Hand-over note: visit to a packaging machine builder

They need a brushless servo motor that drives a toothed-belt pulley directly on their new pick-and-place heads. Orders, with our other customers in this size, come to 10,000 a year.

**Output.** 4.18 N m at stall, 11.1 N m peak and 1.8 kW at 5000 rpm. Their 460 V drive gives at most 7 A continuously and 21 A for peaks (crest values). The heads start and stop all day, so rotor inertia, with everything we fit to the shaft, must stay below 1.8 × 10⁻⁴ kg m².

**Belt pull.** 420 N, acting 20 mm in front of the mounting face, at 5000 rpm for 20,000 hours.

**Mounting.** Four M6 screws on a 100 mm circle; 80 j6 pilot, at most 3 mm long. The shaft end is the standard 16 k6 × 40 with a 5 mm key and M5 centre thread. This customer's pulleys, however, have a 24 mm bore, a hub 45 mm long and a 5 × 34 key let 2.5 mm into whatever carries them. The motor must arrive ready for those.

**Room.** 200 mm behind the mounting face, 95 mm above the axis, otherwise a 100 mm square about the axis. At most 5.5 kg.

**Connections.** Bayonet connectors, shell size 16: four contacts for power, 19 for feedback. We supply both mating plugs on short, labelled cable tails. Cables normally run forwards over the motor; fitters must be able to turn them rearwards on site. The drive reads a 5 V incremental encoder with 2000 lines, an index and commutation signals, and wants an over-temperature contact.

**Surroundings.** Indoors, up to 40 °C, shaft horizontal, IP51.

**Cost.** Parts and labour below 200 euros.

We are a medium-sized motor works with machining, presswork, winding, assembly and test. Outside we can buy forgings, castings in sand or dies, plastic and rubber mouldings, sheet metal, extrusions, sintered parts, magnets, gears, electronics and surface treatment.

# The design

**What the belt and the drive ask**

1. **Load cases.** Stall is 4.18 N m and peak 11.1 N m. At 5000 rpm (524 rad/s), 1.8 kW is 3.4 N m. The belt adds 420 N on an overhung shaft.

**Torque within 200 mm, without a heavy rotor**

2. **Stator bore 40, stack 76.** Stall needs a shear of 4.18 / (π × 0.040² × 0.076 / 2) = 22 kPa in the air gap. I hold that figure and vary the bore.
   - A 32 bore needs a 119 stack. The motor grows by 43 mm to about 221 mm, over the limit.
   - A 50 bore needs only 49 mm, but rotor core and magnets alone reach 1.9 × 10⁻⁴ kg m².
   - At 40, the steel out to 32 diameter gives 0.61 and the magnets (185 g at a mean radius of 17.7) 0.58. Shaft ends, bearings and shaft adapter add about 0.3, so the total is 1.5 × 10⁻⁴.

3. **Eight poles, twelve teeth, one coil per tooth.** A distributed winding would span 45°, or 22 mm at mid-slot, and its end turns would cross. A coil round one tooth is 13.4 wide and rises only 7.7 past the stack at the front.

4. **Coils of 48 turns in 0.8 mm wire**, four in series per phase, in star. I estimate a flux linkage of 0.12 Wb per phase, still to be tested.
   - Stall: 1.5 × 4 × 0.12 × 6.1 A = 4.4 N m.
   - Peak: 19 A would give 13.7 N m; I expect about 12 after saturation.
   - Back EMF at 5000 rpm: √3 × 2094 × 0.12 = 435 V crest between lines, which suits a 460 V drive.

5. **Laminations of 0.35 mm M270-35A**, 217 of them, because the field alternates at 333 Hz. Teeth are 5.5 wide and the yoke is 3.8 at its narrowest. Each layer is one ring, which keeps the bore round. The price is a slot mouth of 1.2 that no winding needle passes (see the check).

6. **Magnets in three straight rows of eight, each row turned by 5°.** Cogging repeats every 360/24 = 15°, so three steps of 5° cancel its main part. Cost decides this: one plain arc serves all 24 places, where skewed magnets would need special grinding. At 5000 rpm a 7.7 g magnet pulls with 37 N; glue and a glass band hold it. The running gap is 0.5.

**Getting heat out and keeping the stack still**

7. **Extruded 6063 housing, shrunk on the stack.** In steel it would weigh 1.2 kg more and take the motor to 6.1 kg. The section is a cross, so the M6 heads fit in its open corners. The interference is 0.09. Aluminium outgrows steel by 0.074 over 80 K, so little grip is left when hot; epoxy potting bonds winding and housing and carries heat.

**A shaft that grows**

8. **Bearings 6204 in front, 6201 behind, 117.4 between centres.** The belt acts 35 in front of the 6204's centre, which carries 420 × 152.4 / 117.4 = 545 N. With a capacity of 13.5 kN, life is (13500/545)³ million turns, about 50,000 h. A circlip fixes the front bearing; the rear one slides against a wave washer. It reaches 4 mm into the potted coil ends, which saves that length. The 17 mm section at the front bearing sees 420 × 28 / 482 = 24 MPa. Even tripled for the sharp step, that is low for C45, which bears about 250 in rotating bending.

9. **A keyed sleeve for the 24 mm pulleys.** A 24 mm shaft would not pass the 20 mm bearing and would need a second motor variant. The sleeve keeps one shaft for all customers. At peak its key carries 11.1 / 0.008 = 1390 N, about 33 MPa on its flank.

10. **Encoder on its own small bearings, held by a spring tether.** The body cannot be bolted rigidly: between front bearing and encoder, housing and shaft differ by about 0.1 mm when hot. At an estimated 110 N/mm, the tether turns this into 11 N. Its slots allow 12° each way for setting the commutation.

**Two plugs above a narrow motor**

11. **Receptacles side by side, 37 apart, in their own housing on the rear bell.** One above the other would reach about 118 above the axis. The screw pattern in the bell is repeated, so this housing also fits turned round, and the stator leads have slack loops. Power and signal wires then have to change sides (see the check). Inside this housing, a wall separates power and signal wires.

12. **Sealing.** O-rings seal both housing joints; silicone foam, squeezed from 1.5 to 1, seals the cover and the connector housing. Screws that pass through a sealed area have an O-ring under the head. There is no shaft seal, but the front bore has room for one of 17 × 47 × 7.

**Making it at 10,000 a year**

- Front flange, rear bell, cover and connector housing: die-cast A380, machined only at seats, joints and holes, the cover not at all. Milling the flange from a block 27 thick would not suit the cost aim.
- Housing: extruded, sawn, bored in one chucking, tapped, painted.
- Laminations, copper links, tether: stamped.
- Shaft: C45, turned, keyway milled, fits ground. Rotor core, balance rings, sleeve, encoder body and hub: turned.
- Tooth caps: moulded PPS. Slot liners: drawn polyester, cut to length.
- Foam gaskets: die-cut.
- Bought: bearings, magnets, circlips, O-rings, code disc, thermal switch, connectors, plugs with cable.

**Assembly and service**

1. Stack the laminations; fit liners and caps; wind; crimp on the links; lay in the thermal switch.
2. Shrink on the warm housing and pot.
3. Fit front flange and rear bell with their O-rings.
4. Press balance rings and core on the shaft, glue and band the magnets, balance, press on both bearings.
5. Slide the rotor in from the front. It is 39 across and the flange's lip is 41. Fit the circlip.
6. Press the encoder bearings on the bare hub, slide this spindle into the body, then add LED, disc, tether and board, with its eleven wires soldered on. Mount it and align it.
7. Fit earth lead, connector housing, receptacles and cover.
8. Fit the key. Push on the sleeve, with retaining compound, by a stepped punch: its nose, 11.5 long, meets the shaft's end when the sleeve is 3 in front of the face. Fit the plugs.

The encoder is reached by removing four cover screws. To change it, its wires are unsoldered.

**Check against the brief**

Three changes asked for below are not in the model that follows: a connector housing for each receptacle, a parted lamination ring, and slot liners for more heat. Its release waits for all three, for the pricing of parts and labour, and for the buyer's answer on room.

- Stall, peak, 1.8 kW at 5000 rpm, drive current: to be tested. I calculate 4.4 N m at 6.1 A and expect about 12 N m at 19 A.
- Inertia: met, about 1.5 × 10⁻⁴ kg m² (limit 1.8).
- Belt load: met for rolling fatigue, 50,000 h against 20,000; grease life when hot is to be tested.
- Mounting and 24 mm pulleys: met; the pilot is 2.8 long (limit 3), four 7 mm holes lie on the 100 circle, and the sleeve is 24 × 48.5 with a keyway 5 × 34, 2.5 deep.
- Standard shaft end: met, 16 diameter over the full 40. The 17 mm seal seat ends at the face. Standing 3 in front of it, the seat would be a stop for the sleeve, but would leave the 16 diameter only 37 long; so a punch places the sleeve.
- Room: met with the plugs facing forwards, at 177.7 behind the face and 82.3 above the axis over screw heads, and 89.4 square (limits 200, 95 and 100). Missed with the plugs facing rearwards, where they reach about 279 behind the face. To ask the buyer: do rearward cables get 79 mm more for the plugs, plus room to bend?
- Mass: met, 4.9 kg with plugs and sleeve (limit 5.5).
- Connectors: met, shell 16 with 4 and 19 contacts. Labelled tails: met; each has a marker carrier with a printed strip that names its cable. The carriers are clear, since opaque ones would hide the name.
- Turning the cables rearwards on site: missed as a simple job. The connector housing fits turned round, but each receptacle then stands over the other one's wires, and the wall between them blocks the way. The contacts have to be released and the wires changed over. The housing must be split into one for each receptacle, so that each turns above its own wires; this costs another gasket, more screws and a new hole pattern in the bell. Where those screws find room beside the receptacles is still to be worked out.
- Only 4.4 mm separates the locking rings, which is tight for fingers; the split housings must set them further apart.
- Temperature contact: met, by a switch in the winding on two feedback pins. But it opens at 150 °C, and polyester slot liners are usually rated for 130 °C; they must change to a class F material. Encoder signals: the disc has the 2000 lines, index and commutation tracks; the board's sensor and line drivers are still to be chosen, and the signals at 5000 rpm to be tested.
- 40 °C: to be tested. I estimate 100 to 111 °C at the encoder. Line drivers for 125 °C would stand that; the LED and the sensor have to be chosen for it too. JST GH plugs are rated for only 85 °C, so the eleven wires are soldered to the board, which makes an encoder slower to change.
- IP51: to be tested, since only the bearing's own seal closes the shaft opening. If that fails, a shaft seal must go in.
- Cost: not costed, so 200 euros is not shown; parts and labour must be priced before release. Castings, stamped parts and one magnet shape serve it.
- Open before tooling: the closed lamination ring cannot be needle-wound. The die must part it between the teeth, so that segments are wound loose and then closed. That joint is not yet designed.
- The shrink fit reaches zero at about 118 °C; above that only the resin holds the stack. At peak its bond to the housing sees 11.1 / (π × 0.080² × 0.0295 / 2) = 37 kPa. That is little, but whether the bond lasts when hot is still to be tested.

design.py (build123d, millimetres) builds the pieces and their assembly, and ends with product, the parts list, where each made piece names the folder of its shop programs. Its other words: bodies: what moves as one, the first standing still; joins: how the copies of a body hold; joints: a tree, each at 0 in the pose drawn; cables: drawn only; order: each copy with the way it comes from, and how far; show: about six seconds of the product at work; stands: false if it is held, hung or bolted down; mounted: what a wall, door or bench holds; carries: the load of its use; yearly: how many are made in a year; spec: the ratings, loads, sizes and flows of such a product; drives: what moves each axis; tools: tool points with their payload. Part 1 of 2:

FILE: design.py
"""Brushless servo motor, 100 mm bolt circle, 4.18 N m, 5000 rpm, with its two cable plugs and a shaft sleeve.

Round pieces are built with z along the shaft, toward the rear, and y up. Places along the shaft count from the mounting face.
"""
import functools
import math

from build123d import *


# ---------------------------------------------------------------- all castings
STOCK = 0.5  # left on machined faces
DRAFT, CORE_DRAFT, CORE_R = 1.5, 3, 0.6
LEAD_IN = 0.5
TAP_DRILL = {2: 1.6, 3: 2.5, 4: 3.3, 5: 4.2}
PITCH = {2: 0.4, 3: 0.5, 4: 0.7, 5: 0.8}
CLEAR = {2: 2.2, 3: 3.4, 4: 4.5}
FOAM_T, FOAM_GAP = 1.5, 1  # gaskets of cover and connector housing: as cut, and squeezed
PAD_D = 5.6  # pads round the screws set that gap, and carry the screws' force

# ---------------------------------------------------------------- front flange: IEC 60072 F100, pilot 80 j6
FLANGE_W, FLANGE_T, FLANGE_R = 89.4, 9.5, 6
AXIS_HEIGHT = FLANGE_W / 2
BOLT_CIRCLE, BOLT_HOLE = 100, 7
PILOT_D, PILOT_H = 80, 2.8
BOSS_D, BOSS_DROP = 53.4, 0.4
POCKET_D, POCKET_W, POCKET_FLOOR = 72.6, 33.4, 6
MARK_AT, MARK_D, MARK_DEPTH, MARK_RIM = (18, 28.9), 5.8, 0.4, 0.9  # ejector marks, two on each web
FLANGE_SCREW_AT, NOTCH_R, NOTCH_FLOOR = (-40.3, 23.5), 4.1, 5.5
FRONT_BORE, FRONT_WIDTH, FRONT_JOURNAL, FRONT_AT = 47, 14, 20, 8  # bearing 6204; the bore also takes a seal 17 x 47 x 7
FRONT_SEAT = FRONT_BORE - 0.02  # N7; the flange is warmed for the bearing
CLIP_GROOVE, CLIP_SLOT, CLIP_T = 49.5, 1.85, 1.75  # DIN 472 47 x 1.75
LIP_BORE, LIP_T = 41, 2.5  # the rotor passes through it
SPIGOT_L, SPIGOT_WALL, SPIGOT_PLAY = 4.5, 2.8, 0.08
WEB_CORE = (32.2, 6.4, 11.5, 1)  # pocket behind each web: radius, width, length, floor
BACK_CORE = (41.4, 44.2, 42.2, 28, 3.5)  # pocket under the housing's wall at each corner: radii, flat, end, floor

# ---------------------------------------------------------------- housing
HOUSING_W, ARM_W, ARM_R, CORNER_FILLET = 88.6, 57, 1.5, 3
GROOVE = [(44.3, 10), (41.5, 16.5), (44.3, 19.7)]
BELL_AT = 139
HOUSING_L = BELL_AT - FLANGE_T
STATOR_D, SHOULDER_BORE, RAW_BORE = 80, 79, 78
RING_CORD, RING_ROOM, RING_DEPTH = 1.5, 1.2, 2  # O-rings: cord, radial room, length of the recess
HOUSING_THREAD, HOUSING_DRILL = 15, 17.5

# ---------------------------------------------------------------- stator
TEETH, STACK_AT, STACK, SHEET = 12, 36, 76, 0.35
SHEETS = int(STACK / SHEET)
STATOR_BORE, SHRINK_FIT = 40, 0.09
TOOTH_W, TOOTH_TIP, YOKE_AT, SLOT_R = 5.5, 22, 35, 0.7
MOUTH_W, MOUTH_END = 1.2, 20.8
PEG_AT, PEG_D, PEG_L = 37.3, 2, 3
LINER_T, LINER_LEG, LINER_LIP = 0.5, 6.2, 2
COPPER_D, WIRE_D, WIRE_PITCH, LAYERS = 0.8, 0.84, 0.86, (14, 14, 10, 10)  # the wire bare, and over its enamel
FIRST_TURN = (34.05, 3.7)  # along the tooth and across it
TAIL_R, TAIL_TOP = 1.2, 17.5
COIL_FROM, COIL_TO, CROWN_R = 22.35, 34.55, 3.25
CAP_T, CAP_WALL, CAP_HIGH, CAP_BACK, CAP_TIP_W, CAP_YOKE_W = 1, 1.3, 7, 39, 10.6, 18.2
LINK_T, LINK_R, LINK_W, LINK_AT, LINK_STEP = 0.8, 32.3, 3.2, 12, 1.8
RESIN_FRONT, RESIN_REAR, RESIN_BORE = 10, 19.5, 40.6
SWITCH_D, SWITCH_H, SWITCH_AT, SWITCH_ANGLE, SWITCH_PINS = 8, 3.6, 26, 112, 3
LEAD_D, SIGNAL_D, LEAD_RISE = 1.8, 0.8, 6  # power and signal wires over their insulation, and their slant out of the resin

# ---------------------------------------------------------------- rotor
SHAFT_D, SHAFT_END, SHAFT_STEP, SEAL_D = 16, -40, 0, 17  # IEC shaft end 16 k6 x 40, inside the sleeve
KEY_W, KEY_L, KEYWAY_DEPTH, HUB_KEYWAY = 5, 25, 3, 2.3  # DIN 6885 A 5 x 5 x 25
KEYWAY_W, HUB_KEYWAY_W = KEY_W - 0.03, KEY_W + 0.02  # P9 in the shaft, so that the key sits tight
END_THREAD, END_DRILL, END_CENTRE, STUB_CENTRE = 12.5, 16, 6.4, 5  # threaded centres
COLLAR_D, CORE_SEAT, NECK_D = 25, 22, 17
JOURNAL_FIT, CORE_FIT = 0.01, 0.04
CORE_D, POLES, ROWS, SKEW = 32, 8, 3, 5
MAGNET_T, MAGNET_ARC, MAGNET_L, GLUE, BAND_T = 3.25, 41, 25.3, 0.03, 0.25
BALANCE_D, BALANCE_T = 37.5, 3.5
REAR_BORE, REAR_WIDTH, REAR_JOURNAL, WAVE_HIGH = 32, 10, 12, 1.6  # bearing 6201 and its wave washer
REAR_AT = BELL_AT - WAVE_HIGH - REAR_WIDTH
STOP_D, STUB_D, STUB_PLAY, STUB_END, STUB_THREAD, STUB_DRILL = 11, 8, 0.02, 163, 9.5, 12
SLEEVE_D, SLEEVE_L, SLEEVE_BORE = 24, 48.5, SHAFT_D + 0.03  # reamed F7, since the shaft end is a standard size
SLEEVE_END = -3  # set by a punch that stops on the shaft's end; it leaves room for a shaft seal
SLEEVE_KEYWAY = (34, 25.5, 2.5)  # length, middle from the rear face, depth

# ---------------------------------------------------------------- rear bell and cover
BELL_L, BELL_WALL, BELL_FLOOR, TOWER_TOP = 33.5, 2.8, 2.5, 46  # wall and floor
# half outlines (across, up, corner radius) at the front and at the rear
BELL_FRONT = [(16, -43.5, 2), (17, -37.5, 2), (33, -28.5, 3), (43.3, -28.5, 3), (44.3, -17, 20), (44.3, 21.5, 3), (36, 24, 4), (35.7, 47.1, 1)]
BELL_REAR = [(15, -42.8, 2), (16, -36.3, 2), (31.5, -27, 3), (42, -26.5, 3), (43.7, -16, 20), (43.7, 17.5, 3), (35.4, 20.5, 4), (35.1, 46.5, 1)]
BELL_EAR, EAR_T = [(28.5, -44.3, 2), (28.5, -34, 2), (38, -24, 0)], 3.5
BELL_SCREW_AT = (23, 38.6)
BEARING_BOSS, BOSS_PAST, SHAFT_HOLE = 38.5, 0.9, 14
LEAD_HOLE_AT, LEAD_HOLE, BUSH = (12, 25.7), 12, (14.5, 9.6, 1.2, 13.3)  # bush: outside, bore, flange, barb
WINDOW_AT, WINDOW = 13.5, (15, 26.5, 4.5)  # two in the top, long enough for the connector housing either way round
MIDDLE_RIB, CORNER_RIB = (6.6, 10.5), (3, 8.5)  # under the top: width and depth; wall beside the screw and depth
POST_H, POST_D, TETHER_POST, EARTH_POST, EARTH_ANGLE, POST_THREAD = 14, 7.5, 30.5, (23, 21.3), 105, 8
COVER_SCREWS, COVER_BOSS = [(37, -16), (28.8, 29)], 6.4
COVER_AT = BELL_AT + BELL_L + FOAM_GAP
COVER_T, COVER_EDGE, COVER_LIP = 2.5, 0.8, (1.6, 14, 2.5)  # rear face and lips
GASKET_BAND = 3.2

# ---------------------------------------------------------------- connector housing and bayonet connectors, shell size 16
BOX_AT, BOX_W, BOX_L, BOX_H, BOX_R = 136.5, 71, 16, 34.5, 4
BOX_SEAT = TOWER_TOP + FOAM_GAP
BOX_FRONT, BOX_WALL, PILLAR, PARTITION = 4.5, 2.2, 3.6, 1.2
FOOT_L, FOOT_T, FOOT_ROOT, FOOT_SCREW_AT = 37.5, 3, 3, (33, 31.5)
LONG_SCREW_AT, LONG_SCREW_SINK, LONG_SCREW_ROOM = 6.5, 2.2, 6.4
SOCKET_Y, SOCKET_Z, SOCKET_HOLE = 18.5, 65, 22.4
SOCKET_FLANGE, SOCKET_SCREWS, SOCKET_T = 31, 24.6, 2
SOCKET_THREAD, SOCKET_DRILL = 6.5, 7.5
GASKET_T, GASKET_GAP = 0.6, 0.5  # the receptacle's own gasket: as sold, and squeezed
BARREL_D, BARREL_BORE, BARREL_L, INSERT_D, INSERT_FROM, INSERT_TO = 26.6, 22.4, 16, 19, -5, 6
BAYONET_AT, BAYONET_D, BAYONET_R, BAYONET_ANGLE, BAYONET_TURN = 11, 2, 14.7, 30, 40  # pins and tracks inside the locking ring
POWER_PIN, SIGNAL_PIN, PIN_FROM, PIN_TO, PIN_PITCH = 2.4, 1.6, -5.5, 13, 3.6
RING_D, RING_FROM, RING_TO, KNURL_FROM, KNURL_TO, KNURL_LINES = 32.6, 4, 26, 15, 23, 48
SHELL_D, COLLAR_TO, SHELL_TO = 25.6, 19, 34
GRIP_D, GRIP_FROM, GRIP_TO, DOME_D, DOME_TO, GRIP_RIBS = 28, 30, 61, 21, 75.5, (45, 52.5, 59)
RELIEF_D, RELIEF_END_D, RELIEF_TO, RELIEF_SLOTS, RELIEF_PITCH, RELIEF_SLOT = 18, 15.2, 103.5, 80, 4.5, 1.8
CABLE_D, CABLE_CORE, FEEDBACK_END, POWER_END = 9.6, 7.4, 136.5, 128
MARKER, LABEL_T, TIE_W, TIE_T = (22.5, 7.5, 3.2), 0.4, 2.5, 1
MARKER_PLACES = [(115, -15), (118.5, -10)]  # along the cable, and turned about it

# ---------------------------------------------------------------- encoder, from the front face of its body
ENCODER_AT, ENCODER_D, ENCODER_L = 146, 45, 16
ENCODER_BORE, ENCODER_WIDTH, ENCODER_LIP, DISC_ROOM, DISC_FLOOR = 21, 5, 18, 35.5, 11.5  # two bearings 6801
ENCODER_SEAT = ENCODER_BORE + 0.02  # H7; the thin outer rings are bonded in
HUB_D, HUB_FROM, HUB_TO, HUB_SHOULDER, HUB_NECK = 12, -3, 18.5, 14.5, 13
HUB_FLANGE = ENCODER_LIP - 1  # the disc's seat passes the body's lip, so that the hub goes in with its bearings on
HUB_GROOVE, HUB_SLOT = 11.5, 1.1  # DIN 471 12 x 1
DISC_D, DISC_T, DISC_AT, TRACK_R = 33, 1, 13, 14.5
BOARD_D, BOARD_HOLE, BOARD_T, BOARD_SCREW_R, BOARD_SCREW_ANGLES = 46, 15, 1.6, 20.2, (30, 150, 245)
LED_HOLE, LED_SEAT, LED_FLANGE, LED_PADS = 3.1, 5, 4, (2.8, -19.5)
TETHER_T, TETHER_W, TETHER_BEND, TETHER_KNEE, TETHER_TIP, TETHER_HOLE = 0.2, 22, 1.2, 23.7, 34, 19.4
TETHER_SCREWS, TETHER_SWING, TETHER_CORNER = (29, 14), 12, 1
TETHER_LAND, TETHER_RELIEF = 37, 0.5  # the body stands back outside the screws, so that the tether bends freely both ways
TETHER_RISE = BELL_AT + POST_H - ENCODER_AT + TETHER_T
SIGNAL_PADS = (18, 1.25)  # height above the axis, and pitch, of the pads that the eleven signal wires are soldered to

UP = (Align.CENTER, Align.CENTER, Align.MIN)
DOWN = (Align.CENTER, Align.CENTER, Align.MAX)


# ================================================================ places and sketches
def polar(r, angle):
    return r * math.cos(math.radians(angle)), r * math.sin(math.radians(angle))


def turned(point, angle):
    c, s = polar(1, angle)
    return point[0] * c - point[1] * s, point[0] * s + point[1] * c


def both_sides(half):
    return [*half, *[(-p[0], *p[1:]) for p in reversed(half)]]


def inset(points, by):
    """The outline of (x, y, radius) corners, moved inward."""
    out = []
    for a, b, c in zip(points[-1:] + points[:-1], points, points[1:] + points[:1]):
        u, v = Vector(b[0] - a[0], b[1] - a[1]).normalized(), Vector(c[0] - b[0], c[1] - b[1]).normalized()
        shift = Vector(-u.Y - v.Y, u.X + v.X) * (by / (1 + u.dot(v)))
        out.append((b[0] + shift.X, b[1] + shift.Y, b[2] and max(b[2] - math.copysign(by, u.cross(v).Z), 1.2)))
    return out


def rounded(points, plane=Plane.XY):
    """A sketch of (x, y, radius) corners."""
    with BuildSketch(plane) as outline:
        Polygon(*[p[:2] for p in points], align=None)
        for x, y, radius in points:
            if radius:
                fillet(outline.vertices().sort_by_distance((x, y, 0))[0], radius)
    return outline.sketch


def drafted(points, start, end, angle):
    """An outline of (x, y, radius) corners at z = start, and the smaller one at z = end that a loft runs to."""
    return [rounded(points, Plane.XY.offset(start)), rounded(inset(points, slope(angle, abs(end - start))), Plane.XY.offset(end))]


def half_section(points):
    """A sketch of (diameter, z) corners, to revolve about z."""
    with BuildSketch(Plane.XZ) as section:
        Polygon(*[(d / 2, z) for d, z in points], align=None)
    return section.sketch


def sector(inner, outer, start, end, plane=Plane.XY):
    with BuildSketch(plane) as ring:
        with BuildLine():
            middle = (start + end) / 2
            ThreePointArc(polar(outer, start), polar(outer, middle), polar(outer, end))
            Line(polar(outer, end), polar(inner, end))
            ThreePointArc(polar(inner, end), polar(inner, middle), polar(inner, start))
            Line(polar(inner, start), polar(outer, start))
        make_face()
    return ring.sketch


def tapped(size, depth):
    """A blind tapped hole down from z = 0: the thread at its major diameter, then the rest of the drill."""
    thread, drill = depth
    minor = TAP_DRILL[size]
    with BuildPart() as hole:
        revolve(half_section([(0, 0), (0, -drill - 0.18 * minor), (minor, -drill), (minor, -thread), (size, -thread), (size, 0)]), Axis.Z)
    return hole.part


def tube(outside, bore, start, end):
    with BuildPart() as piece:
        with BuildSketch(Plane.XY.offset(start)):
            Circle(outside / 2)
            Circle(bore / 2, mode=Mode.SUBTRACT)
        extrude(amount=end - start)
    return piece.part


def chamfered_ring(outside, bore, length, edge):
    return [(bore, edge), (bore + 2 * edge, 0), (outside - 2 * edge, 0), (outside, edge), (outside, length - edge), (outside - 2 * edge, length), (bore + 2 * edge, length), (bore, length - edge)]


def core(sketch, depth):
    """A drafted core with a rounded tip, down from its sketch."""
    with BuildPart() as pin:
        extrude(sketch, amount=depth, dir=(0, 0, -1), taper=CORE_DRAFT + 0.5)
        fillet(pin.faces().sort_by(Axis.Z)[0].edges(), CORE_R)
    return pin.part


def slope(angle, depth):
    return math.tan(math.radians(angle)) * depth


FLANGE_SCREWS = [turned(FLANGE_SCREW_AT, a) for a in (0, 90, 180, 270)]
BOLT_HOLES = [polar(BOLT_CIRCLE / 2, a) for a in (45, 135, 225, 315)]
BELL_SCREWS = both_sides([(BELL_SCREW_AT[0], -BELL_SCREW_AT[1]), BELL_SCREW_AT])
COVER_HOLES = both_sides(COVER_SCREWS)
TETHER_POSTS = both_sides([(TETHER_POST, 0)])
BOX_SCREWS = [(LONG_SCREW_AT, 0), (FOOT_SCREW_AT[0], FOOT_SCREW_AT[1]), (FOOT_SCREW_AT[0], -FOOT_SCREW_AT[1])]
TOWER_HOLES = [(y, z) for x, y in BOX_SCREWS for z in (x + BOX_AT - BELL_AT, BELL_AT + BELL_L - BOX_AT - x)]  # the connector housing also fits turned round
SOCKET_HOLES = [(u * SOCKET_SCREWS / 2, v * SOCKET_SCREWS / 2) for u, v in ((1, 1), (-1, 1), (-1, -1), (1, -1))]
BOARD_SCREWS = [polar(BOARD_SCREW_R, a) for a in BOARD_SCREW_ANGLES]
TETHER_HOLES = both_sides([(TETHER_SCREWS[0] / 2, -TETHER_SCREWS[1] / 2), (TETHER_SCREWS[0] / 2, TETHER_SCREWS[1] / 2)])
POWER_PINS = [polar(PIN_PITCH * math.sqrt(2), a) for a in (315, 45, 135, 225)]
SIGNAL_PINS = [(0, 0), *[polar(PIN_PITCH, 60 * k) for k in range(6)], *[polar(2 * PIN_PITCH, 15 + 30 * k) for k in range(12)]]


# ================================================================ front flange
FRONT_SPIGOT = SHOULDER_BORE - SPIGOT_PLAY
BOSS_END = FRONT_AT + FRONT_WIDTH + LIP_T
FLANGE_FACE = [(BOSS_D, BOSS_DROP - PILOT_H), (BOSS_D + 2 * BOSS_DROP, -PILOT_H), (PILOT_D - 2 * LEAD_IN, -PILOT_H), (PILOT_D, LEAD_IN - PILOT_H), (PILOT_D, 0)]
FLANGE_BORE = [(FRONT_SEAT + 2 * LEAD_IN, BOSS_DROP - PILOT_H), (FRONT_SEAT, BOSS_DROP - PILOT_H + LEAD_IN), (FRONT_SEAT, FRONT_AT + FRONT_WIDTH), (LIP_BORE, FRONT_AT + FRONT_WIDTH), (LIP_BORE, BOSS_END + 1)]
FLANGE_BACK = [(FRONT_SPIGOT - 2 * LEAD_IN, FLANGE_T + SPIGOT_L), (FRONT_SPIGOT, FLANGE_T + SPIGOT_L - LEAD_IN), (FRONT_SPIGOT, FLANGE_T)]
FLANGE_PARTING = FLANGE_T + STOCK


def flange_pocket(z):
    with BuildSketch(Plane.XY.offset(z)) as pocket:
        Circle(POCKET_D / 2)
        Circle(BOSS_D / 2, mode=Mode.SUBTRACT)
        Rectangle(POCKET_W, POCKET_D, align=(Align.CENTER, Align.MIN), mode=Mode.INTERSECT)
        with Locations(*both_sides([MARK_AT])):
            Circle(MARK_D / 2 + MARK_RIM, mode=Mode.SUBTRACT)
        with Locations(*both_sides([(MARK_AT[0], MARK_AT[1] + MARK_D / 2)])):
            Rectangle(MARK_D - 1, MARK_D, mode=Mode.SUBTRACT)
        fillet(pocket.vertices().group_by(Axis.Y)[0], 0.8)
    return pocket.sketch


def flange_notch(z):
    x, y = FLANGE_SCREW_AT
    with BuildSketch(Plane.XY.offset(z)) as notch:
        with BuildLine():
            a, b = Vector(x, y + NOTCH_R), Vector(x, y) + Vector(*polar(NOTCH_R, -40))
            ThreePointArc(b, (x + NOTCH_R, y), a)
            Polyline(a, (x - 8, a.Y), b + Vector(*polar(17, 230)), b)
        make_face()
    return notch.sketch


def flange_back_pocket():
    inner, outer, flat, end, _ = BACK_CORE
    with BuildSketch(Plane.XY.offset(FLANGE_PARTING)) as pocket:
        add(sector(inner, FLANGE_W, 20, 50))
        Rectangle(flat, end, align=(Align.MIN, Align.MIN), mode=Mode.INTERSECT)
        add(sector(inner, outer, 20, 50))
        fillet(pocket.vertices(), 1.2)
    return pocket.sketch


@functools.cache
def flange_casting():
    front = -PILOT_H - STOCK
    with BuildPart() as casting:
        with BuildSketch(Plane.XY.offset(FLANGE_PARTING)):
            RectangleRounded(FLANGE_W, FLANGE_W, FLANGE_R)
        extrude(amount=-FLANGE_PARTING - STOCK, taper=DRAFT)
        with Locations((0, 0, front)):  # pilot
            Cone(PILOT_D / 2 + STOCK, PILOT_D / 2 + STOCK + slope(CORE_DRAFT, PILOT_H), PILOT_H, align=UP)
        # spigot and bearing boss
        outer, inner, lean = FRONT_SPIGOT + 2 * STOCK, FRONT_SPIGOT - 2 * SPIGOT_WALL, 2 * slope(CORE_DRAFT + 1, SPIGOT_L)
        revolve(half_section([(inner - lean, FLANGE_PARTING), (outer + lean, FLANGE_PARTING), (outer, FLANGE_PARTING + SPIGOT_L), (inner, FLANGE_PARTING + SPIGOT_L)]), Axis.Z)
        with Locations((0, 0, FLANGE_PARTING)):
            Cone(BOSS_D / 2 + slope(CORE_DRAFT, BOSS_END - FLANGE_PARTING), BOSS_D / 2, BOSS_END - FLANGE_PARTING, align=UP)
        seat, cored = FRONT_AT + FRONT_WIDTH - STOCK, FRONT_BORE - STOCK - 0.1
        revolve(half_section([(0, front), (cored, front), (cored - 2 * slope(1.5, seat - front), seat), (LIP_BORE - 2 * STOCK, seat), (LIP_BORE - 2 * STOCK - 0.4, BOSS_END), (0, BOSS_END)]), Axis.Z, mode=Mode.SUBTRACT)
        radius, width, length, floor = WEB_CORE
        with BuildSketch(Plane.XY.offset(FLANGE_PARTING), mode=Mode.PRIVATE) as web:
            with PolarLocations(radius, 1, 45):
                SlotOverall(length, width, rotation=90)
        pocket = extrude(flange_pocket(front), amount=POCKET_FLOOR - front, dir=(0, 0, 1), taper=CORE_DRAFT, mode=Mode.PRIVATE)
        notch = extrude(flange_notch(NOTCH_FLOOR), amount=NOTCH_FLOOR + STOCK, dir=(0, 0, -1), taper=-CORE_DRAFT, mode=Mode.PRIVATE)
        behind = [core(web.sketch, FLANGE_PARTING - floor), core(flange_back_pocket(), FLANGE_PARTING - BACK_CORE[-1])]
        with PolarLocations(0, 4):
            add([pocket, notch], mode=Mode.SUBTRACT)
            add(behind, mode=Mode.SUBTRACT)
        with Locations(*[(*turned(p, a), front) for p in both_sides([MARK_AT]) for a in (0, 90, 180, 270)]):
            Cone(MARK_D / 2 + 0.1, MARK_D / 2 - 0.1, STOCK + MARK_DEPTH, align=UP, mode=Mode.SUBTRACT)
        with Locations(*[(*p, -STOCK) for p in BOLT_HOLES]):
            Cone(BOLT_HOLE / 2 - 0.3, BOLT_HOLE / 2 - 0.9, FLANGE_PARTING + STOCK, align=UP, mode=Mode.SUBTRACT)
    return casting.part


def make_front_flange():
    beyond = 1.5 * FLANGE_W
    with BuildPart() as flange:
        add(flange_casting())
        revolve(half_section([(0, -9), (beyond, -9), (beyond, 0), *FLANGE_FACE[::-1], *FLANGE_BORE, (0, BOSS_END + 1)]), Axis.Z, mode=Mode.SUBTRACT)
        inner, top = FRONT_SPIGOT - 4 * SPIGOT_WALL, FLANGE_T + SPIGOT_L
        revolve(half_section([(inner, top + 1), (inner, top), *FLANGE_BACK, (beyond, FLANGE_T), (beyond, top + 1)]), Axis.Z, mode=Mode.SUBTRACT)
        with Locations((0, 0, FRONT_AT)):
            Cylinder(CLIP_GROOVE / 2, CLIP_SLOT, align=DOWN, mode=Mode.SUBTRACT)
        with Locations(*BOLT_HOLES):
            Hole(BOLT_HOLE / 2)
        with Locations(*FLANGE_SCREWS):
            Hole(CLEAR[4] / 2)
    return flange.part


# ================================================================ housing
STACK_SEAT = STACK_AT - FLANGE_T
HOUSING_BORE = [
    (SHOULDER_BORE + 2 * RING_ROOM, 0), (SHOULDER_BORE + 2 * RING_ROOM, RING_DEPTH), (SHOULDER_BORE + 0.6, RING_DEPTH), (SHOULDER_BORE, RING_DEPTH + 0.3), (SHOULDER_BORE, STACK_SEAT),
    (STATOR_D, STACK_SEAT), (STATOR_D, HOUSING_L - RING_DEPTH - 0.3), (STATOR_D + 0.6, HOUSING_L - RING_DEPTH), (STATOR_D + 2 * RING_ROOM, HOUSING_L - RING_DEPTH), (STATOR_D + 2 * RING_ROOM, HOUSING_L)]


def housing_section():
    flat, arm = HOUSING_W / 2, ARM_W / 2
    corner = math.sqrt(flat**2 - arm**2)  # the corners follow the round wall, to clear the mounting screws
    upper = [(*GROOVE[0], 3), (*GROOVE[1], 1.5), (*GROOVE[2], 1), (flat, arm, ARM_R), (corner, arm, CORNER_FILLET), (arm, corner, CORNER_FILLET), (arm, flat, ARM_R + 1)]
    return rounded(both_sides([(x, -y, r) for x, y, r in reversed(upper)] + upper))


def make_housing():
    with BuildPart() as housing:
        extrude(housing_section(), amount=HOUSING_L)
        revolve(half_section([(0, 0), *HOUSING_BORE, (0, HOUSING_L)]), Axis.Z, mode=Mode.SUBTRACT)
        hole = tapped(4, (HOUSING_THREAD, HOUSING_DRILL))
        with Locations(*[Location((*p, 0), (180, 0, 0)) for p in FLANGE_SCREWS], *[Location((*p, HOUSING_L)) for p in BELL_SCREWS]):
            add(hole, mode=Mode.SUBTRACT)
    return housing.part


# ================================================================ stator: a tooth lies along x, and the stack begins at z = 0
HALF_PITCH = 180 / TEETH
TOOTH_ANGLES = [90 - 2 * HALF_PITCH * k for k in range(TEETH)]
MOUTH = turned((MOUTH_END, -MOUTH_W / 2), HALF_PITCH)
YOKE_END = YOKE_AT / math.cos(math.radians(HALF_PITCH))


def slot_outline():
    """The slot between two teeth, along x."""
    half = [(STATOR_BORE / 2 - 1, -MOUTH_W / 2, 0), (MOUTH_END, -MOUTH_W / 2, 0.3), *[(*turned((u, TOOTH_W / 2), -HALF_PITCH), SLOT_R) for u in (TOOTH_TIP, YOKE_AT)]]
    return [*half, (YOKE_END, 0, 0), *[(x, -y, r) for x, y, r in reversed(half)]]


def make_stator_lamination():
    with BuildPart() as lamination:
        with BuildSketch():
            Circle((STATOR_D + SHRINK_FIT) / 2)
            Circle(STATOR_BORE / 2, mode=Mode.SUBTRACT)
            slot = rounded(slot_outline())
            with PolarLocations(0, TEETH, HALF_PITCH):
                add(slot, mode=Mode.SUBTRACT)
            with PolarLocations(PEG_AT, TEETH):
                Circle(PEG_D / 2, mode=Mode.SUBTRACT)
        extrude(amount=SHEET)
    return lamination.part


LIP_ANGLE = math.degrees(math.atan2(MOUTH[1] - TOOTH_W / 2, TOOTH_TIP - MOUTH[0]))


def liner_outline():
    flank, t = TOOTH_W / 2, LINER_T
    lip = Vector(TOOTH_TIP, flank) + Vector(*polar(LINER_LIP, 180 - LIP_ANGLE))
    lip_in = lip + Vector(*polar(t, 90 - LIP_ANGLE))
    return [(lip.X, lip.Y, 0), (TOOTH_TIP, flank, SLOT_R), (YOKE_AT, flank, SLOT_R), (YOKE_AT, flank + LINER_LEG, 0),
            (YOKE_AT - t, flank + LINER_LEG, 0), (YOKE_AT - t, flank + t, SLOT_R - t), (TOOTH_TIP + slope(LIP_ANGLE / 2, t), flank + t, SLOT_R - t), (lip_in.X, lip_in.Y, 0)]


def make_slot_liner():
    with BuildPart() as liner:
        extrude(rounded(liner_outline()), amount=STACK)
    return liner.part


TAIL_X = FIRST_TURN[0] + 2 * TAIL_R
START_TAIL = (TAIL_X, FIRST_TURN[1])
END_TAIL = (TAIL_X, -FIRST_TURN[1] - (len(LAYERS) - 1) * WIRE_PITCH)


@functools.cache
def make_tooth_cap():
    """It lies on the end of a tooth with z = 0, and its peg goes into the stack."""
    tip, gap = COIL_FROM - CAP_WALL, WIRE_D / 2 + 0.15
    slots = [START_TAIL[1], -END_TAIL[1]]
    with BuildPart() as cap:
        with BuildSketch():
            half = [(tip, -CAP_TIP_W / 2), (COIL_FROM, -CAP_TIP_W / 2), (COIL_FROM, -CROWN_R), (COIL_TO, -CROWN_R), (COIL_TO, -CAP_YOKE_W / 2), (CAP_BACK - 1.5, -CAP_YOKE_W / 2), (CAP_BACK, -CROWN_R)]
            Polygon(*half, *[(x, -y) for x, y in reversed(half)], align=None)
        extrude(amount=CAP_T)
        with BuildSketch(Plane.YZ.offset(COIL_FROM - CAP_WALL / 2)):  # the crown that the wire is wound over
            with Locations((0, CAP_T)):
                Circle(CROWN_R - 0.02)
                Rectangle(2 * CROWN_R, 2 * CROWN_R, align=(Align.CENTER, Align.MAX), mode=Mode.SUBTRACT)
        extrude(amount=COIL_TO - COIL_FROM + CAP_WALL)
        with BuildSketch(Plane.XY.offset(CAP_T)):  # cheeks; the outer one has slots for the ends of the wire
            with Locations((tip + CAP_WALL / 2, 0)):
                Rectangle(CAP_WALL, CAP_TIP_W)
            with Locations((COIL_TO + CAP_WALL / 2, 0)):
                Rectangle(CAP_WALL, CAP_YOKE_W)
            with Locations(*[(COIL_TO, side * y) for y in slots for side in (1, -1)]):
                Rectangle(4 * CAP_WALL, 2 * gap, mode=Mode.SUBTRACT)
        extrude(amount=CAP_HIGH - CAP_T, taper=1)
        with BuildSketch():
            with Locations(((COIL_FROM + COIL_TO) / 2, 0)):
                SlotOverall(COIL_TO - COIL_FROM - 1, TOOTH_W - 2.4)
        extrude(amount=CROWN_R - 0.8, taper=8, mode=Mode.SUBTRACT)
        with Locations((PEG_AT, 0, 0)):
            Cone(PEG_D / 2 - 0.1, PEG_D / 2 - 0.03, PEG_L, align=DOWN)
    return cap.part


def coil_path():
    """Start and bends (from, middle, to) of the wire, with straights between them. It crosses from turn to turn at the rear."""
    turns, x = [], FIRST_TURN[0]
    for layer, count in enumerate(LAYERS):
        for k in range(count):
            x += WIRE_PITCH * (k > 0) * (1 if layer % 2 else -1)
            turns.append((x, FIRST_TURN[1] + layer * WIRE_PITCH, layer * WIRE_PITCH))
    rear, r, q = STACK + CAP_T, TAIL_R, TAIL_R * math.sqrt(0.5)

    def tail(y):
        x = FIRST_TURN[0]
        return [[(x, y, rear), (x + r - q, y, rear + q), (x + r, y, rear + r)], [(x + r, y, rear + r), (x + r + q, y, rear + 2 * r - q), (x + 2 * r, y, rear + 2 * r)]]

    bends = [bend[::-1] for bend in tail(START_TAIL[1])[::-1]]
    for (x, y, lift), after in zip(turns, [*turns[1:], None]):
        bends.append([(x, y, -CAP_T), (x, 0, -CAP_T - y), (x, -y, -CAP_T)])
        if after:
            z = rear + lift + 0.6 * (after[2] - lift)
            bends.append([(x, -y, z), ((x + after[0]) / 2, (after[1] - y) / 2, z + math.hypot(after[0] - x, after[1] + y) / 2), (*after[:2], z)])
    return (*START_TAIL, STACK + TAIL_TOP), bends + tail(END_TAIL[1]), (*END_TAIL, STACK + TAIL_TOP)


def make_coil():
    start, bends, end = coil_path()
    with BuildPart() as coil:
        with BuildLine() as wire:
            here = start
            for bend in bends:
                if math.dist(here, bend[0]) > 0.01:
                    Line(here, bend[0])
                ThreePointArc(*bend)
                here = bend[2]
            Line(here, end)
        with BuildSketch(Plane(start)):
            Circle(WIRE_D / 2)
        sweep(path=wire.wire(), clean=False)
    return coil.part


def link_outline(tails):
    """A copper arc with eyes that are crimped onto the stripped wire ends."""
    angles = [math.degrees(math.atan2(y, x)) for x, y in tails]
    past = math.degrees(LINK_W / 2 / LINK_R) + 1
    with BuildSketch() as link:
        add(sector(LINK_R - LINK_W / 2, LINK_R + LINK_W / 2, min(angles) - past, max(angles) + past))
        for tail, angle in zip(tails, angles):
            with Locations(Location((*tail, 0), angle)):
                Rectangle(math.hypot(*tail) - LINK_R, LINK_W, align=(Align.MAX, Align.CENTER))
                Circle(LINK_W / 2)
                Circle(COPPER_D / 2, mode=Mode.SUBTRACT)
    return link.sketch


PHASE_TAILS = [END_TAIL, turned(START_TAIL, -6 * HALF_PITCH)]
STAR_TAILS = [turned(END_TAIL, -2 * HALF_PITCH * k) for k in range(3)]
PHASE_LINKS = [(TOOTH_ANGLES[k], STACK + LINK_AT + LINK_STEP * (k % 3)) for k in range(TEETH - 3)]
STAR_LINK = (TOOTH_ANGLES[-3], STACK + LINK_AT)
SWITCH_PLACE = Location((*polar(SWITCH_AT, SWITCH_ANGLE), STACK + LINK_AT - 0.6))


@functools.cache
def make_phase_link():
    with BuildPart() as link:
        extrude(link_outline(PHASE_TAILS), amount=LINK_T)
    return link.part


@functools.cache
def make_star_link():
    with BuildPart() as link:
        extrude(link_outline(STAR_TAILS), amount=LINK_T)
    return link.part


SWITCH_TOP = TAIL_TOP - LINK_AT + 0.6
# leads of the phases and the thermal switch: diameter, place on the winding, place in the bell's bush
STATOR_LEADS = [*[(LEAD_D, turned(START_TAIL, TOOTH_ANGLES[k]), (LEAD_HOLE_AT[0] + 2 * (k - 1), LEAD_HOLE_AT[1])) for k in range(3)],
                *[(SIGNAL_D, (SWITCH_PLACE.position.X + side * SWITCH_PINS / 2, SWITCH_PLACE.position.Y), (side - LEAD_HOLE_AT[0], LEAD_HOLE_AT[1])) for side in (-1, 1)]]


def lead_run(d, start, bush):
    """The straight piece of a lead, from its joint until it is clear of the resin."""
    return Vector(bush[0] - start[0], bush[1] - start[1], LEAD_RISE) * ((RESIN_REAR - TAIL_TOP + d / 2) / LEAD_RISE)


@functools.cache
def make_thermal_switch():
    with BuildPart() as switch:
        Cylinder(SWITCH_D / 2, SWITCH_H, align=UP)
        with GridLocations(SWITCH_PINS, 0, 2, 1):
            Cylinder(0.5, SWITCH_TOP, align=UP)
    return switch.part


def winding_room():
    """What one wound tooth takes out of the resin."""
    with BuildPart() as room:
        for layer in (1, 3):
            wide = FIRST_TURN[1] + (layer + 0.5) * WIRE_PITCH
            front, rear = -CAP_T - wide, STACK + CAP_T + (layer + 0.6 * (layer == 1)) * WIRE_PITCH + wide
            with BuildSketch(Plane.YZ.offset(COIL_TO + 0.2)):
                with Locations((0, (front + rear) / 2)):
                    SlotOverall(rear - front + 0.1, 2 * wide, rotation=90)
            extrude(amount=-LAYERS[layer] * WIRE_PITCH - 0.45)
        for x, y in (START_TAIL, END_TAIL):
            with Locations((x - TAIL_R, y, STACK + CAP_T / 2)):
                Box(2 * TAIL_R + WIRE_PITCH + 0.1, WIRE_PITCH + 0.1, 2 * TAIL_R + CAP_T, align=UP)
            with Locations((x, y, STACK + CAP_T)):
                Cylinder(WIRE_PITCH / 2 + 0.01, TAIL_TOP - CAP_T, align=UP)
        with BuildSketch(Plane.XY.offset(-CAP_T)):
            half = [(COIL_FROM - CAP_WALL, -CAP_TIP_W / 2), (COIL_FROM + 0.1, -CAP_TIP_W / 2), (COIL_FROM + 0.1, -CROWN_R), (COIL_TO, -CROWN_R), (COIL_TO, -CAP_YOKE_W / 2), (CAP_BACK - 1.5, -CAP_YOKE_W / 2), (CAP_BACK, -CROWN_R)]
            Polygon(*half, *[(x, -y) for x, y in reversed(half)], align=None)
        base = extrude(amount=CAP_T, mode=Mode.PRIVATE)
        with Locations((0, 0, 0), (0, 0, STACK + CAP_T)):
            add(base)
        for x, width in ((COIL_FROM - CAP_WALL / 2, CAP_TIP_W), (COIL_TO + CAP_WALL / 2, CAP_YOKE_W)):
            with Locations((x, 0, -CAP_HIGH), (x, 0, STACK)):
                Box(CAP_WALL, width, CAP_HIGH, align=UP)
    return room.part


def make_encapsulant():
    """Filled epoxy round the coil ends and through the slots. It covers every live joint; the bore stays bare steel."""
    with BuildPart() as resin:
        add(tube(SHOULDER_BORE, RESIN_BORE, -RESIN_FRONT, 0))
        add(tube(STATOR_D, RESIN_BORE, STACK, STACK + RESIN_REAR))
        liner = liner_outline()
        half = [(RESIN_BORE / 2 + 0.1, -MOUTH_W / 2), (MOUTH_END, -MOUTH_W / 2), *[turned(p, -HALF_PITCH) for p in (liner[-1], (COIL_FROM + 0.3, TOOTH_W / 2 + 1), (liner[4][0], TOOTH_W / 2 + 1), liner[4])]]
        bar = extrude(rounded([(x, y, 0) for x, y in half] + [(x, -y, 0) for x, y in reversed(half)]), amount=STACK, mode=Mode.PRIVATE)
        with PolarLocations(0, TEETH, HALF_PITCH):
            add(bar)
        room = winding_room()
        with PolarLocations(0, TEETH):
            add(room, mode=Mode.SUBTRACT)
        with Locations(*[Location((0, 0, z), angle) for angle, z in PHASE_LINKS]):
            add(make_phase_link(), mode=Mode.SUBTRACT)
        with Locations(Location((0, 0, STAR_LINK[1]), STAR_LINK[0])):
            add(make_star_link(), mode=Mode.SUBTRACT)
        with Locations(SWITCH_PLACE):
            add(make_thermal_switch(), mode=Mode.SUBTRACT)
        for d, start, bush in STATOR_LEADS:
            run = lead_run(d, start, bush)
            with Locations(Plane((*start, STACK + TAIL_TOP), z_dir=run)):
                Cylinder(d / 2 + 0.05, run.length + d, align=UP, mode=Mode.SUBTRACT)
    return resin.part


# ================================================================ rotor
HUB_AT = ENCODER_AT + HUB_FROM
# steps of the shaft: diameter, from, to
SHAFT_STEPS = [
    (SHAFT_D, SHAFT_END, SHAFT_STEP), (SEAL_D, SHAFT_STEP, FRONT_AT), (FRONT_JOURNAL + JOURNAL_FIT, FRONT_AT, FRONT_AT + FRONT_WIDTH),
    (COLLAR_D, FRONT_AT + FRONT_WIDTH, STACK_AT - BALANCE_T), (CORE_SEAT + CORE_FIT, STACK_AT - BALANCE_T, STACK_AT + STACK + BALANCE_T + 1),
    (NECK_D, STACK_AT + STACK + BALANCE_T + 1, REAR_AT), (REAR_JOURNAL + JOURNAL_FIT, REAR_AT, REAR_AT + REAR_WIDTH + LEAD_IN),
    (STOP_D, REAR_AT + REAR_WIDTH + LEAD_IN, HUB_AT), (STUB_D - STUB_PLAY, HUB_AT, STUB_END)]
KEY_AT = SHAFT_END + KEY_L / 2 + 0.5


def shaft_outline(steps=SHAFT_STEPS):
    points = []
    for k, (d, start, end) in enumerate(steps):
        before, after = (steps[j][0] if 0 <= j < len(steps) else 0 for j in (k - 1, k + 1))
        first, last = (min(LEAD_IN, (d - other) / 4) if other < d else 0 for other in (before, after))
        points += [(d - 2 * first, start), (d, start + first)] if first else [(d, start)]
        points += [(d, end - last), (d - 2 * last, end)] if last else [(d, end)]
    return points


def make_shaft():
    with BuildPart() as shaft:
        revolve(half_section([(0, SHAFT_END), *shaft_outline(), (0, STUB_END)]), Axis.Z)
        with Locations(Location((0, 0, SHAFT_END), (180, 0, 0))):
            add(tapped(5, (END_THREAD, END_DRILL)), mode=Mode.SUBTRACT)
            Cone(0, END_CENTRE / 2, slope(60, END_CENTRE / 2), align=DOWN, mode=Mode.SUBTRACT)
        with Locations((0, 0, STUB_END)):
            add(tapped(4, (STUB_THREAD, STUB_DRILL)), mode=Mode.SUBTRACT)
            Cone(0, STUB_CENTRE / 2, slope(60, STUB_CENTRE / 2), align=DOWN, mode=Mode.SUBTRACT)
        with BuildSketch(Plane.YZ.offset(KEYWAY_DEPTH - SHAFT_D / 2)):  # open at the shaft's end
            with Locations((0, KEY_AT - KEY_W / 2)):
                SlotOverall(KEY_L + KEY_W, KEYWAY_W, rotation=90)
        extrude(amount=-KEY_W, mode=Mode.SUBTRACT)
    return shaft.part


CORE_OUTLINE = chamfered_ring(CORE_D, CORE_SEAT, STACK, LEAD_IN)
BALANCE_OUTLINE = chamfered_ring(BALANCE_D, CORE_SEAT, BALANCE_T, 0.3)
SLEEVE_OUTLINE = chamfered_ring(SLEEVE_D, SLEEVE_BORE, SLEEVE_L, LEAD_IN)


def make_rotor_core():
    with BuildPart() as rotor_core:
        revolve(half_section(CORE_OUTLINE), Axis.Z)
    return rotor_core.part


def make_balance_ring():
    with BuildPart() as ring:
        revolve(half_section(BALANCE_OUTLINE), Axis.Z)
    return ring.part


def make_magnet():
    with BuildPart() as magnet:
        extrude(sector(CORE_D / 2 + GLUE, CORE_D / 2 + MAGNET_T, -MAGNET_ARC / 2, MAGNET_ARC / 2), amount=MAGNET_L, dir=(0, 0, 1))
        chamfer(magnet.edges().filter_by(Axis.Z), 0.3)
    return magnet.part


def make_magnet_band():
    over = CORE_D + 2 * MAGNET_T
    return tube(over + 2 * BAND_T, over + GLUE, 0, STACK)


def make_key():
    with BuildPart() as key:
        with BuildSketch():
            SlotOverall(KEY_L, KEY_W)
        extrude(amount=KEY_W)
        chamfer(key.faces().sort_by(Axis.Z)[0].edges() + key.faces().sort_by(Axis.Z)[-1].edges(), 0.3)
    return key.part


def make_shaft_sleeve():
    """It adapts the 16 shaft to a hub of 24. Its outer end is at z = 0."""
    length, middle, depth = SLEEVE_KEYWAY
    with BuildPart() as sleeve:
        revolve(half_section(SLEEVE_OUTLINE), Axis.Z)
        Box(SHAFT_D / 2 + HUB_KEYWAY, HUB_KEYWAY_W, SLEEVE_L, align=(Align.MIN, Align.CENTER, Align.MIN), mode=Mode.SUBTRACT)
        with BuildSketch(Plane.XZ.offset(SLEEVE_D / 2)):
            with Locations((0, SLEEVE_L - middle)):
                SlotOverall(length, KEY_W, rotation=90)
        extrude(amount=-depth, mode=Mode.SUBTRACT)
    return sleeve.part


# ================================================================ rear bell: z = 0 is the face that lies on the housing
REAR_SPIGOT = STATOR_D - SPIGOT_PLAY
BOSS_FRONT = REAR_AT - BELL_AT - BOSS_PAST
REAR_SEAT = REAR_BORE + 0.02
BELL_BORE = [(REAR_SEAT + 2 * LEAD_IN, BOSS_FRONT), (REAR_SEAT, BOSS_FRONT + LEAD_IN), (REAR_SEAT, 0), (SHAFT_HOLE, 0), (SHAFT_HOLE, BELL_FLOOR + 1)]
BELL_FACE = [(REAR_SPIGOT - 2 * LEAD_IN, -SPIGOT_L), (REAR_SPIGOT, LEAD_IN - SPIGOT_L), (REAR_SPIGOT, 0)]
COVER_OUTLINE = both_sides([*BELL_REAR[:-1], (BELL_REAR[-1][0], TOWER_TOP, 1.2)])
LONG_HOLE, FOOT_HOLE, BELL_THREAD, BELL_DRILL = (7.6, 8.4), (5.6, 6.4), 8, 10  # thread and drill; all are blind
TOWER = Plane((0, TOWER_TOP, 0), x_dir=(1, 0, 0), z_dir=(0, 1, 0))


@functools.cache
def bell_casting():
    rear = BELL_L + STOCK
    inside = inset(COVER_OUTLINE, BELL_WALL)
    with BuildPart() as room:  # the encoder's room with its bosses
        loft(drafted(inside, rear, BELL_FLOOR, DRAFT), ruled=True)
        with BuildSketch(Plane.XY.offset(rear)):
            for side in (1, -1):
                for x, y in COVER_SCREWS:
                    with Locations((side * (x + COVER_BOSS / 2), y)):
                        SlotCenterToCenter(COVER_BOSS, COVER_BOSS)
                with Locations((side * (FOOT_SCREW_AT[1] + CORNER_RIB[0]), TOWER_TOP)):
                    RectangleRounded(4 * CORNER_RIB[0], 2 * CORNER_RIB[1], 1.5)
            with Locations((0, TOWER_TOP)):
                RectangleRounded(MIDDLE_RIB[0], 2 * MIDDLE_RIB[1], 2)
        extrude(amount=BELL_FLOOR - rear, taper=-1, mode=Mode.SUBTRACT)
        with BuildSketch(Plane.XY.offset(POST_H + STOCK)):
            with Locations(*[(x + math.copysign(6, x), y) for x, y in TETHER_POSTS]):
                SlotCenterToCenter(12, POST_D - 1)
            with Locations(EARTH_POST):
                Circle(POST_D / 2 + 0.25)
        extrude(amount=BELL_FLOOR - POST_H - STOCK, taper=-DRAFT, mode=Mode.SUBTRACT)
    with BuildPart() as casting:
        loft([rounded(both_sides(BELL_FRONT), Plane.XY.offset(-STOCK)), rounded(both_sides(BELL_REAR), Plane.XY.offset(rear))], ruled=True)
        extrude(rounded(both_sides(BELL_EAR), Plane.XY.offset(-STOCK)), amount=EAR_T + STOCK, taper=CORE_DRAFT)
        add(room.part, mode=Mode.SUBTRACT)
        # spigot and bearing boss
        outer, inner, lean = REAR_SPIGOT + 2 * STOCK, REAR_SPIGOT - 2 * SPIGOT_WALL, 2 * slope(CORE_DRAFT + 1, SPIGOT_L)
        revolve(half_section([(inner - lean, -STOCK), (inner, -STOCK - SPIGOT_L), (outer, -STOCK - SPIGOT_L), (outer + lean, -STOCK)]), Axis.Z)
        cored, front = REAR_SEAT - STOCK - 0.1, BOSS_FRONT - STOCK
        revolve(half_section([(cored - 2 * slope(2.5, -BOSS_FRONT), -STOCK), (cored, front), (BEARING_BOSS, front), (BEARING_BOSS + 2 * slope(2, -BOSS_FRONT), -STOCK)]), Axis.Z)
        with Locations((0, 0, -STOCK)):
            Cone(SHAFT_HOLE / 2 - 0.7, SHAFT_HOLE / 2 - 0.4, BELL_FLOOR + STOCK, align=UP, mode=Mode.SUBTRACT)
            with Locations(*both_sides([LEAD_HOLE_AT])):
                Cone(LEAD_HOLE / 2, LEAD_HOLE / 2 + 0.2, BELL_FLOOR + STOCK, align=UP, mode=Mode.SUBTRACT)
    return casting.part

def make_rear_bell():
    beyond = 2 * HOUSING_W
    with BuildPart() as bell:
        add(bell_casting())
        middle = (BEARING_BOSS + REAR_SPIGOT) / 2
        revolve(half_section([(0, BOSS_FRONT - 1), (beyond, BOSS_FRONT - 1), (beyond, 0), *BELL_FACE[::-1], (middle, -SPIGOT_L), (middle, BOSS_FRONT), *BELL_BORE, (0, BELL_FLOOR + 1)]), Axis.Z, mode=Mode.SUBTRACT)
        split(bisect_by=Plane.XY.offset(BELL_L), keep=Keep.BOTTOM)
        split(bisect_by=TOWER, keep=Keep.BOTTOM)
        with Locations(*[(*p, POST_H) for p in (*TETHER_POSTS, EARTH_POST)]):  # spot faces
            Cylinder(5, 2 * STOCK, align=UP, mode=Mode.SUBTRACT)
        with Locations(*[(*p, EAR_T) for p in BELL_SCREWS]):
            Cylinder(CLEAR[4] / 2, 2 * EAR_T, align=DOWN, mode=Mode.SUBTRACT)
        with Locations(*[(*p, POST_H) for p in TETHER_POSTS], *[(*p, BELL_L) for p in COVER_HOLES]):
            add(tapped(3, (BELL_THREAD, BELL_DRILL)), mode=Mode.SUBTRACT)
        with Locations((*EARTH_POST, POST_H)):
            add(tapped(4, (POST_THREAD, POST_THREAD + 2)), mode=Mode.SUBTRACT)
        for x, z in TOWER_HOLES:
            with Locations(Location((x, TOWER_TOP, z), (-90, 0, 0))):
                add(tapped(3, FOOT_HOLE if x else LONG_HOLE), mode=Mode.SUBTRACT)
        with BuildSketch(TOWER):
            with Locations(*both_sides([(WINDOW_AT, -BELL_L / 2)])):
                RectangleRounded(*WINDOW)
        extrude(amount=-2 * BELL_WALL, mode=Mode.SUBTRACT)
    return bell.part


def make_rear_cover():
    wide, long, high = COVER_LIP
    with BuildPart() as cover:
        loft(drafted(COVER_OUTLINE, 0, COVER_T, 4), ruled=True)
        fillet(cover.faces().sort_by(Axis.Z)[-1].edges(), COVER_EDGE)
        with BuildSketch():  # lips that keep the gasket on the rim
            within = GASKET_BAND + 0.3 + wide / 2
            with Locations(*both_sides([(WINDOW_AT, TOWER_TOP - within)]), (0, BELL_REAR[0][1] + within)):
                SlotOverall(long, wide)
            with Locations(*both_sides([(BELL_REAR[4][0] - within, 0)])):
                SlotOverall(long, wide, rotation=90)
        extrude(amount=-high, taper=6)
        with Locations(*COVER_HOLES):
            Cone(PAD_D / 2, PAD_D / 2 + 0.1, FOAM_GAP, align=DOWN)
            with Locations((0, 0, -FOAM_GAP)):
                Cone(CLEAR[3] / 2, CLEAR[3] / 2 + 0.15, FOAM_GAP + COVER_T, align=UP, mode=Mode.SUBTRACT)
    return cover.part


def cover_gasket_outline():
    with BuildSketch() as gasket:
        add(rounded(COVER_OUTLINE))
        add(rounded(inset(COVER_OUTLINE, GASKET_BAND)), mode=Mode.SUBTRACT)
    return gasket.sketch


def make_cover_gasket():
    with BuildPart() as gasket:
        extrude(cover_gasket_outline(), amount=FOAM_T)
    return gasket.part


# ================================================================ connector housing: x from its face to the rear, z up from its seat
BOX_SOCKETS = [(side * SOCKET_Y, SOCKET_Z - BOX_SEAT) for side in (1, -1)]
BOX_SOCKET_HOLES = [(y + u, z + v) for y, z in BOX_SOCKETS for u, v in SOCKET_HOLES]


@functools.cache
def box_casting():
    lean = slope(1, BOX_H)
    with BuildPart() as casting:
        with BuildSketch():
            with Locations((-lean - STOCK, 0)):
                Rectangle(BOX_L + lean + STOCK, BOX_W, align=(Align.MIN, Align.CENTER))
        extrude(amount=BOX_H, taper=1)
        fillet(casting.faces().sort_by(Axis.Z)[-1].edges().filter_by(Axis.X), BOX_R)
        back = casting.faces().sort_by(Axis.X)[-1]
        fillet(back.edges().sort_by(Axis.Z)[1:], 2)
        with BuildPart():  # the foot, with a round root
            half, root, above = BOX_W / 2 - 0.1, BOX_L - 0.5, FOOT_T + 2 * FOOT_ROOT
            extrude(rounded([(BOX_L / 2, -half, 0), (FOOT_L, -half, 3), (FOOT_L, half, 3), (BOX_L / 2, half, 0)]), amount=FOOT_T + 0.6 * FOOT_ROOT, taper=CORE_DRAFT)
            extrude(rounded([(root, FOOT_T, FOOT_ROOT), (FOOT_L, FOOT_T, 0), (FOOT_L, above, 0), (root, above, 0)], Plane.XZ), amount=BOX_W, both=True, mode=Mode.SUBTRACT)
        with Locations(*BOX_SCREWS):
            Cone(PAD_D / 2, PAD_D / 2 + 0.1, FOAM_GAP + STOCK, align=DOWN)
        # a room behind each receptacle, so that power and signal wires lie apart
        behind, far = LONG_SCREW_AT + PILLAR, BOX_W / 2 - BOX_WALL
        outline = [(BOX_FRONT, PILLAR, 1.5), (behind - 1, PILLAR, 1), (behind + 0.8, PARTITION, 1.2), (BOX_L - BOX_WALL, PARTITION, 1.2), (BOX_L - BOX_WALL, far, 1.5), (BOX_FRONT, far, 1.5)]
        room = loft(drafted(outline, 0, BOX_H - BOX_WALL - 0.2, 1.2), ruled=True, mode=Mode.PRIVATE)
        add([room, room.mirror(Plane.XZ)], mode=Mode.SUBTRACT)
        with BuildSketch(Plane.XY.offset(BOX_H - LONG_SCREW_SINK)):
            with Locations((LONG_SCREW_AT - 5, 0)):
                SlotCenterToCenter(10, LONG_SCREW_ROOM)
        extrude(amount=LONG_SCREW_SINK, taper=-5, mode=Mode.SUBTRACT)
    return casting.part


def make_connector_housing():
    with BuildPart() as box:
        add(box_casting())
        split(bisect_by=Plane.XY.offset(-FOAM_GAP))
        split(bisect_by=Plane.YZ)
        with Locations(*BOX_SCREWS):
            Hole(CLEAR[3] / 2)
        with BuildSketch(Plane.YZ):
            with Locations(*BOX_SOCKETS):
                Circle(SOCKET_HOLE / 2)
        extrude(amount=BOX_FRONT + 2, mode=Mode.SUBTRACT)
        with Locations(*[Location((0, *p), (0, -90, 0)) for p in BOX_SOCKET_HOLES]):
            add(tapped(3, (SOCKET_THREAD, SOCKET_DRILL)), mode=Mode.SUBTRACT)
    return box.part


def box_gasket_outline():
    """Its rear corners are notched round the pads of the foot."""
    middle, side, room = BELL_AT + BELL_L / 2 - BOX_AT, BOX_W / 2 - 0.2, PAD_D / 2 + 0.15
    x, y = FOOT_SCREW_AT[0] - room, FOOT_SCREW_AT[1] - room
    half = [(0.4, side, 1), (x, side, 1), (x, y, 2), (FOOT_L - 1, y, 1)]
    with BuildSketch() as gasket:
        add(rounded([(u, -v, r) for u, v, r in half] + half[::-1]))
        with Locations((middle, WINDOW_AT), (middle, -WINDOW_AT)):
            RectangleRounded(*WINDOW, rotation=90, mode=Mode.SUBTRACT)
        with Locations(BOX_SCREWS[0]):
            Circle(room, mode=Mode.SUBTRACT)
    return gasket.sketch


def make_connector_gasket():
    with BuildPart() as gasket:
        extrude(box_gasket_outline(), amount=FOAM_T)
    return gasket.part


# ================================================================ connectors: z = 0 is the back of the receptacle's flange, z points to the cable
def receptacle_flange(hole):
    with BuildSketch() as flange:
        RectangleRounded(SOCKET_FLANGE, SOCKET_FLANGE, 3)
        Circle(hole / 2, mode=Mode.SUBTRACT)
        with Locations(*SOCKET_HOLES):
            Circle(1.6, mode=Mode.SUBTRACT)
    return flange.sketch


def make_receptacle_gasket():
    with BuildPart() as gasket:
        extrude(receptacle_flange(SOCKET_HOLE), amount=GASKET_T)
    return gasket.part


def make_receptacle():
    with BuildPart() as shell:
        extrude(receptacle_flange(INSERT_D), amount=SOCKET_T)
        rear = SOCKET_HOLE - 0.4
        revolve(half_section([(INSERT_D, INSERT_FROM), (rear - 1, INSERT_FROM), (rear, INSERT_FROM + 0.5), (rear, 1), (BARREL_D, 1), (BARREL_D, BARREL_L), (BARREL_BORE, BARREL_L), (BARREL_BORE, INSERT_TO), (INSERT_D, INSERT_TO)]), Axis.Z)
        with Locations((0, 0, BAYONET_AT)):
            with PolarLocations(BAYONET_R - 1, 3, BAYONET_ANGLE):
                Cylinder(BAYONET_D / 2, 2, rotation=(0, 90, 0))
    return shell.part


def insert(pins, d, start, end):
    with BuildPart() as body:
        with BuildSketch(Plane.XY.offset(start)):
            Circle(INSERT_D / 2)
            with Locations(*pins):
                Circle(d / 2, mode=Mode.SUBTRACT)
        extrude(amount=end - start)
    return body.part


def make_power_insert():
    return insert(POWER_PINS, POWER_PIN, INSERT_FROM, INSERT_TO)


def make_feedback_insert():
    return insert(SIGNAL_PINS, SIGNAL_PIN, INSERT_FROM, INSERT_TO)


def make_pin(d):
    with BuildPart() as pin:
        revolve(half_section([(0, PIN_FROM), (d, PIN_FROM), (d, PIN_TO - d / 2), (d / 3, PIN_TO), (0, PIN_TO)]), Axis.Z)
    return pin.part


def make_plug_shell(pins, d):
    """The metal shell with its socket insert."""
    nose = BARREL_BORE - 0.2
    with BuildPart() as shell:
        revolve(half_section([(0, INSERT_TO + 0.1), (nose - 1, INSERT_TO + 0.1), (nose, INSERT_TO + 0.6), (nose, BARREL_L), (BARREL_D + 0.2, BARREL_L), (BARREL_D + 0.2, COLLAR_TO), (SHELL_D, COLLAR_TO), (SHELL_D, SHELL_TO), (0, SHELL_TO)]), Axis.Z)
        with Locations(*[(*p, INSERT_TO) for p in pins]):
            Cylinder(d / 2 + 0.01, PIN_TO - INSERT_TO + 1, align=UP, mode=Mode.SUBTRACT)
    return shell.part
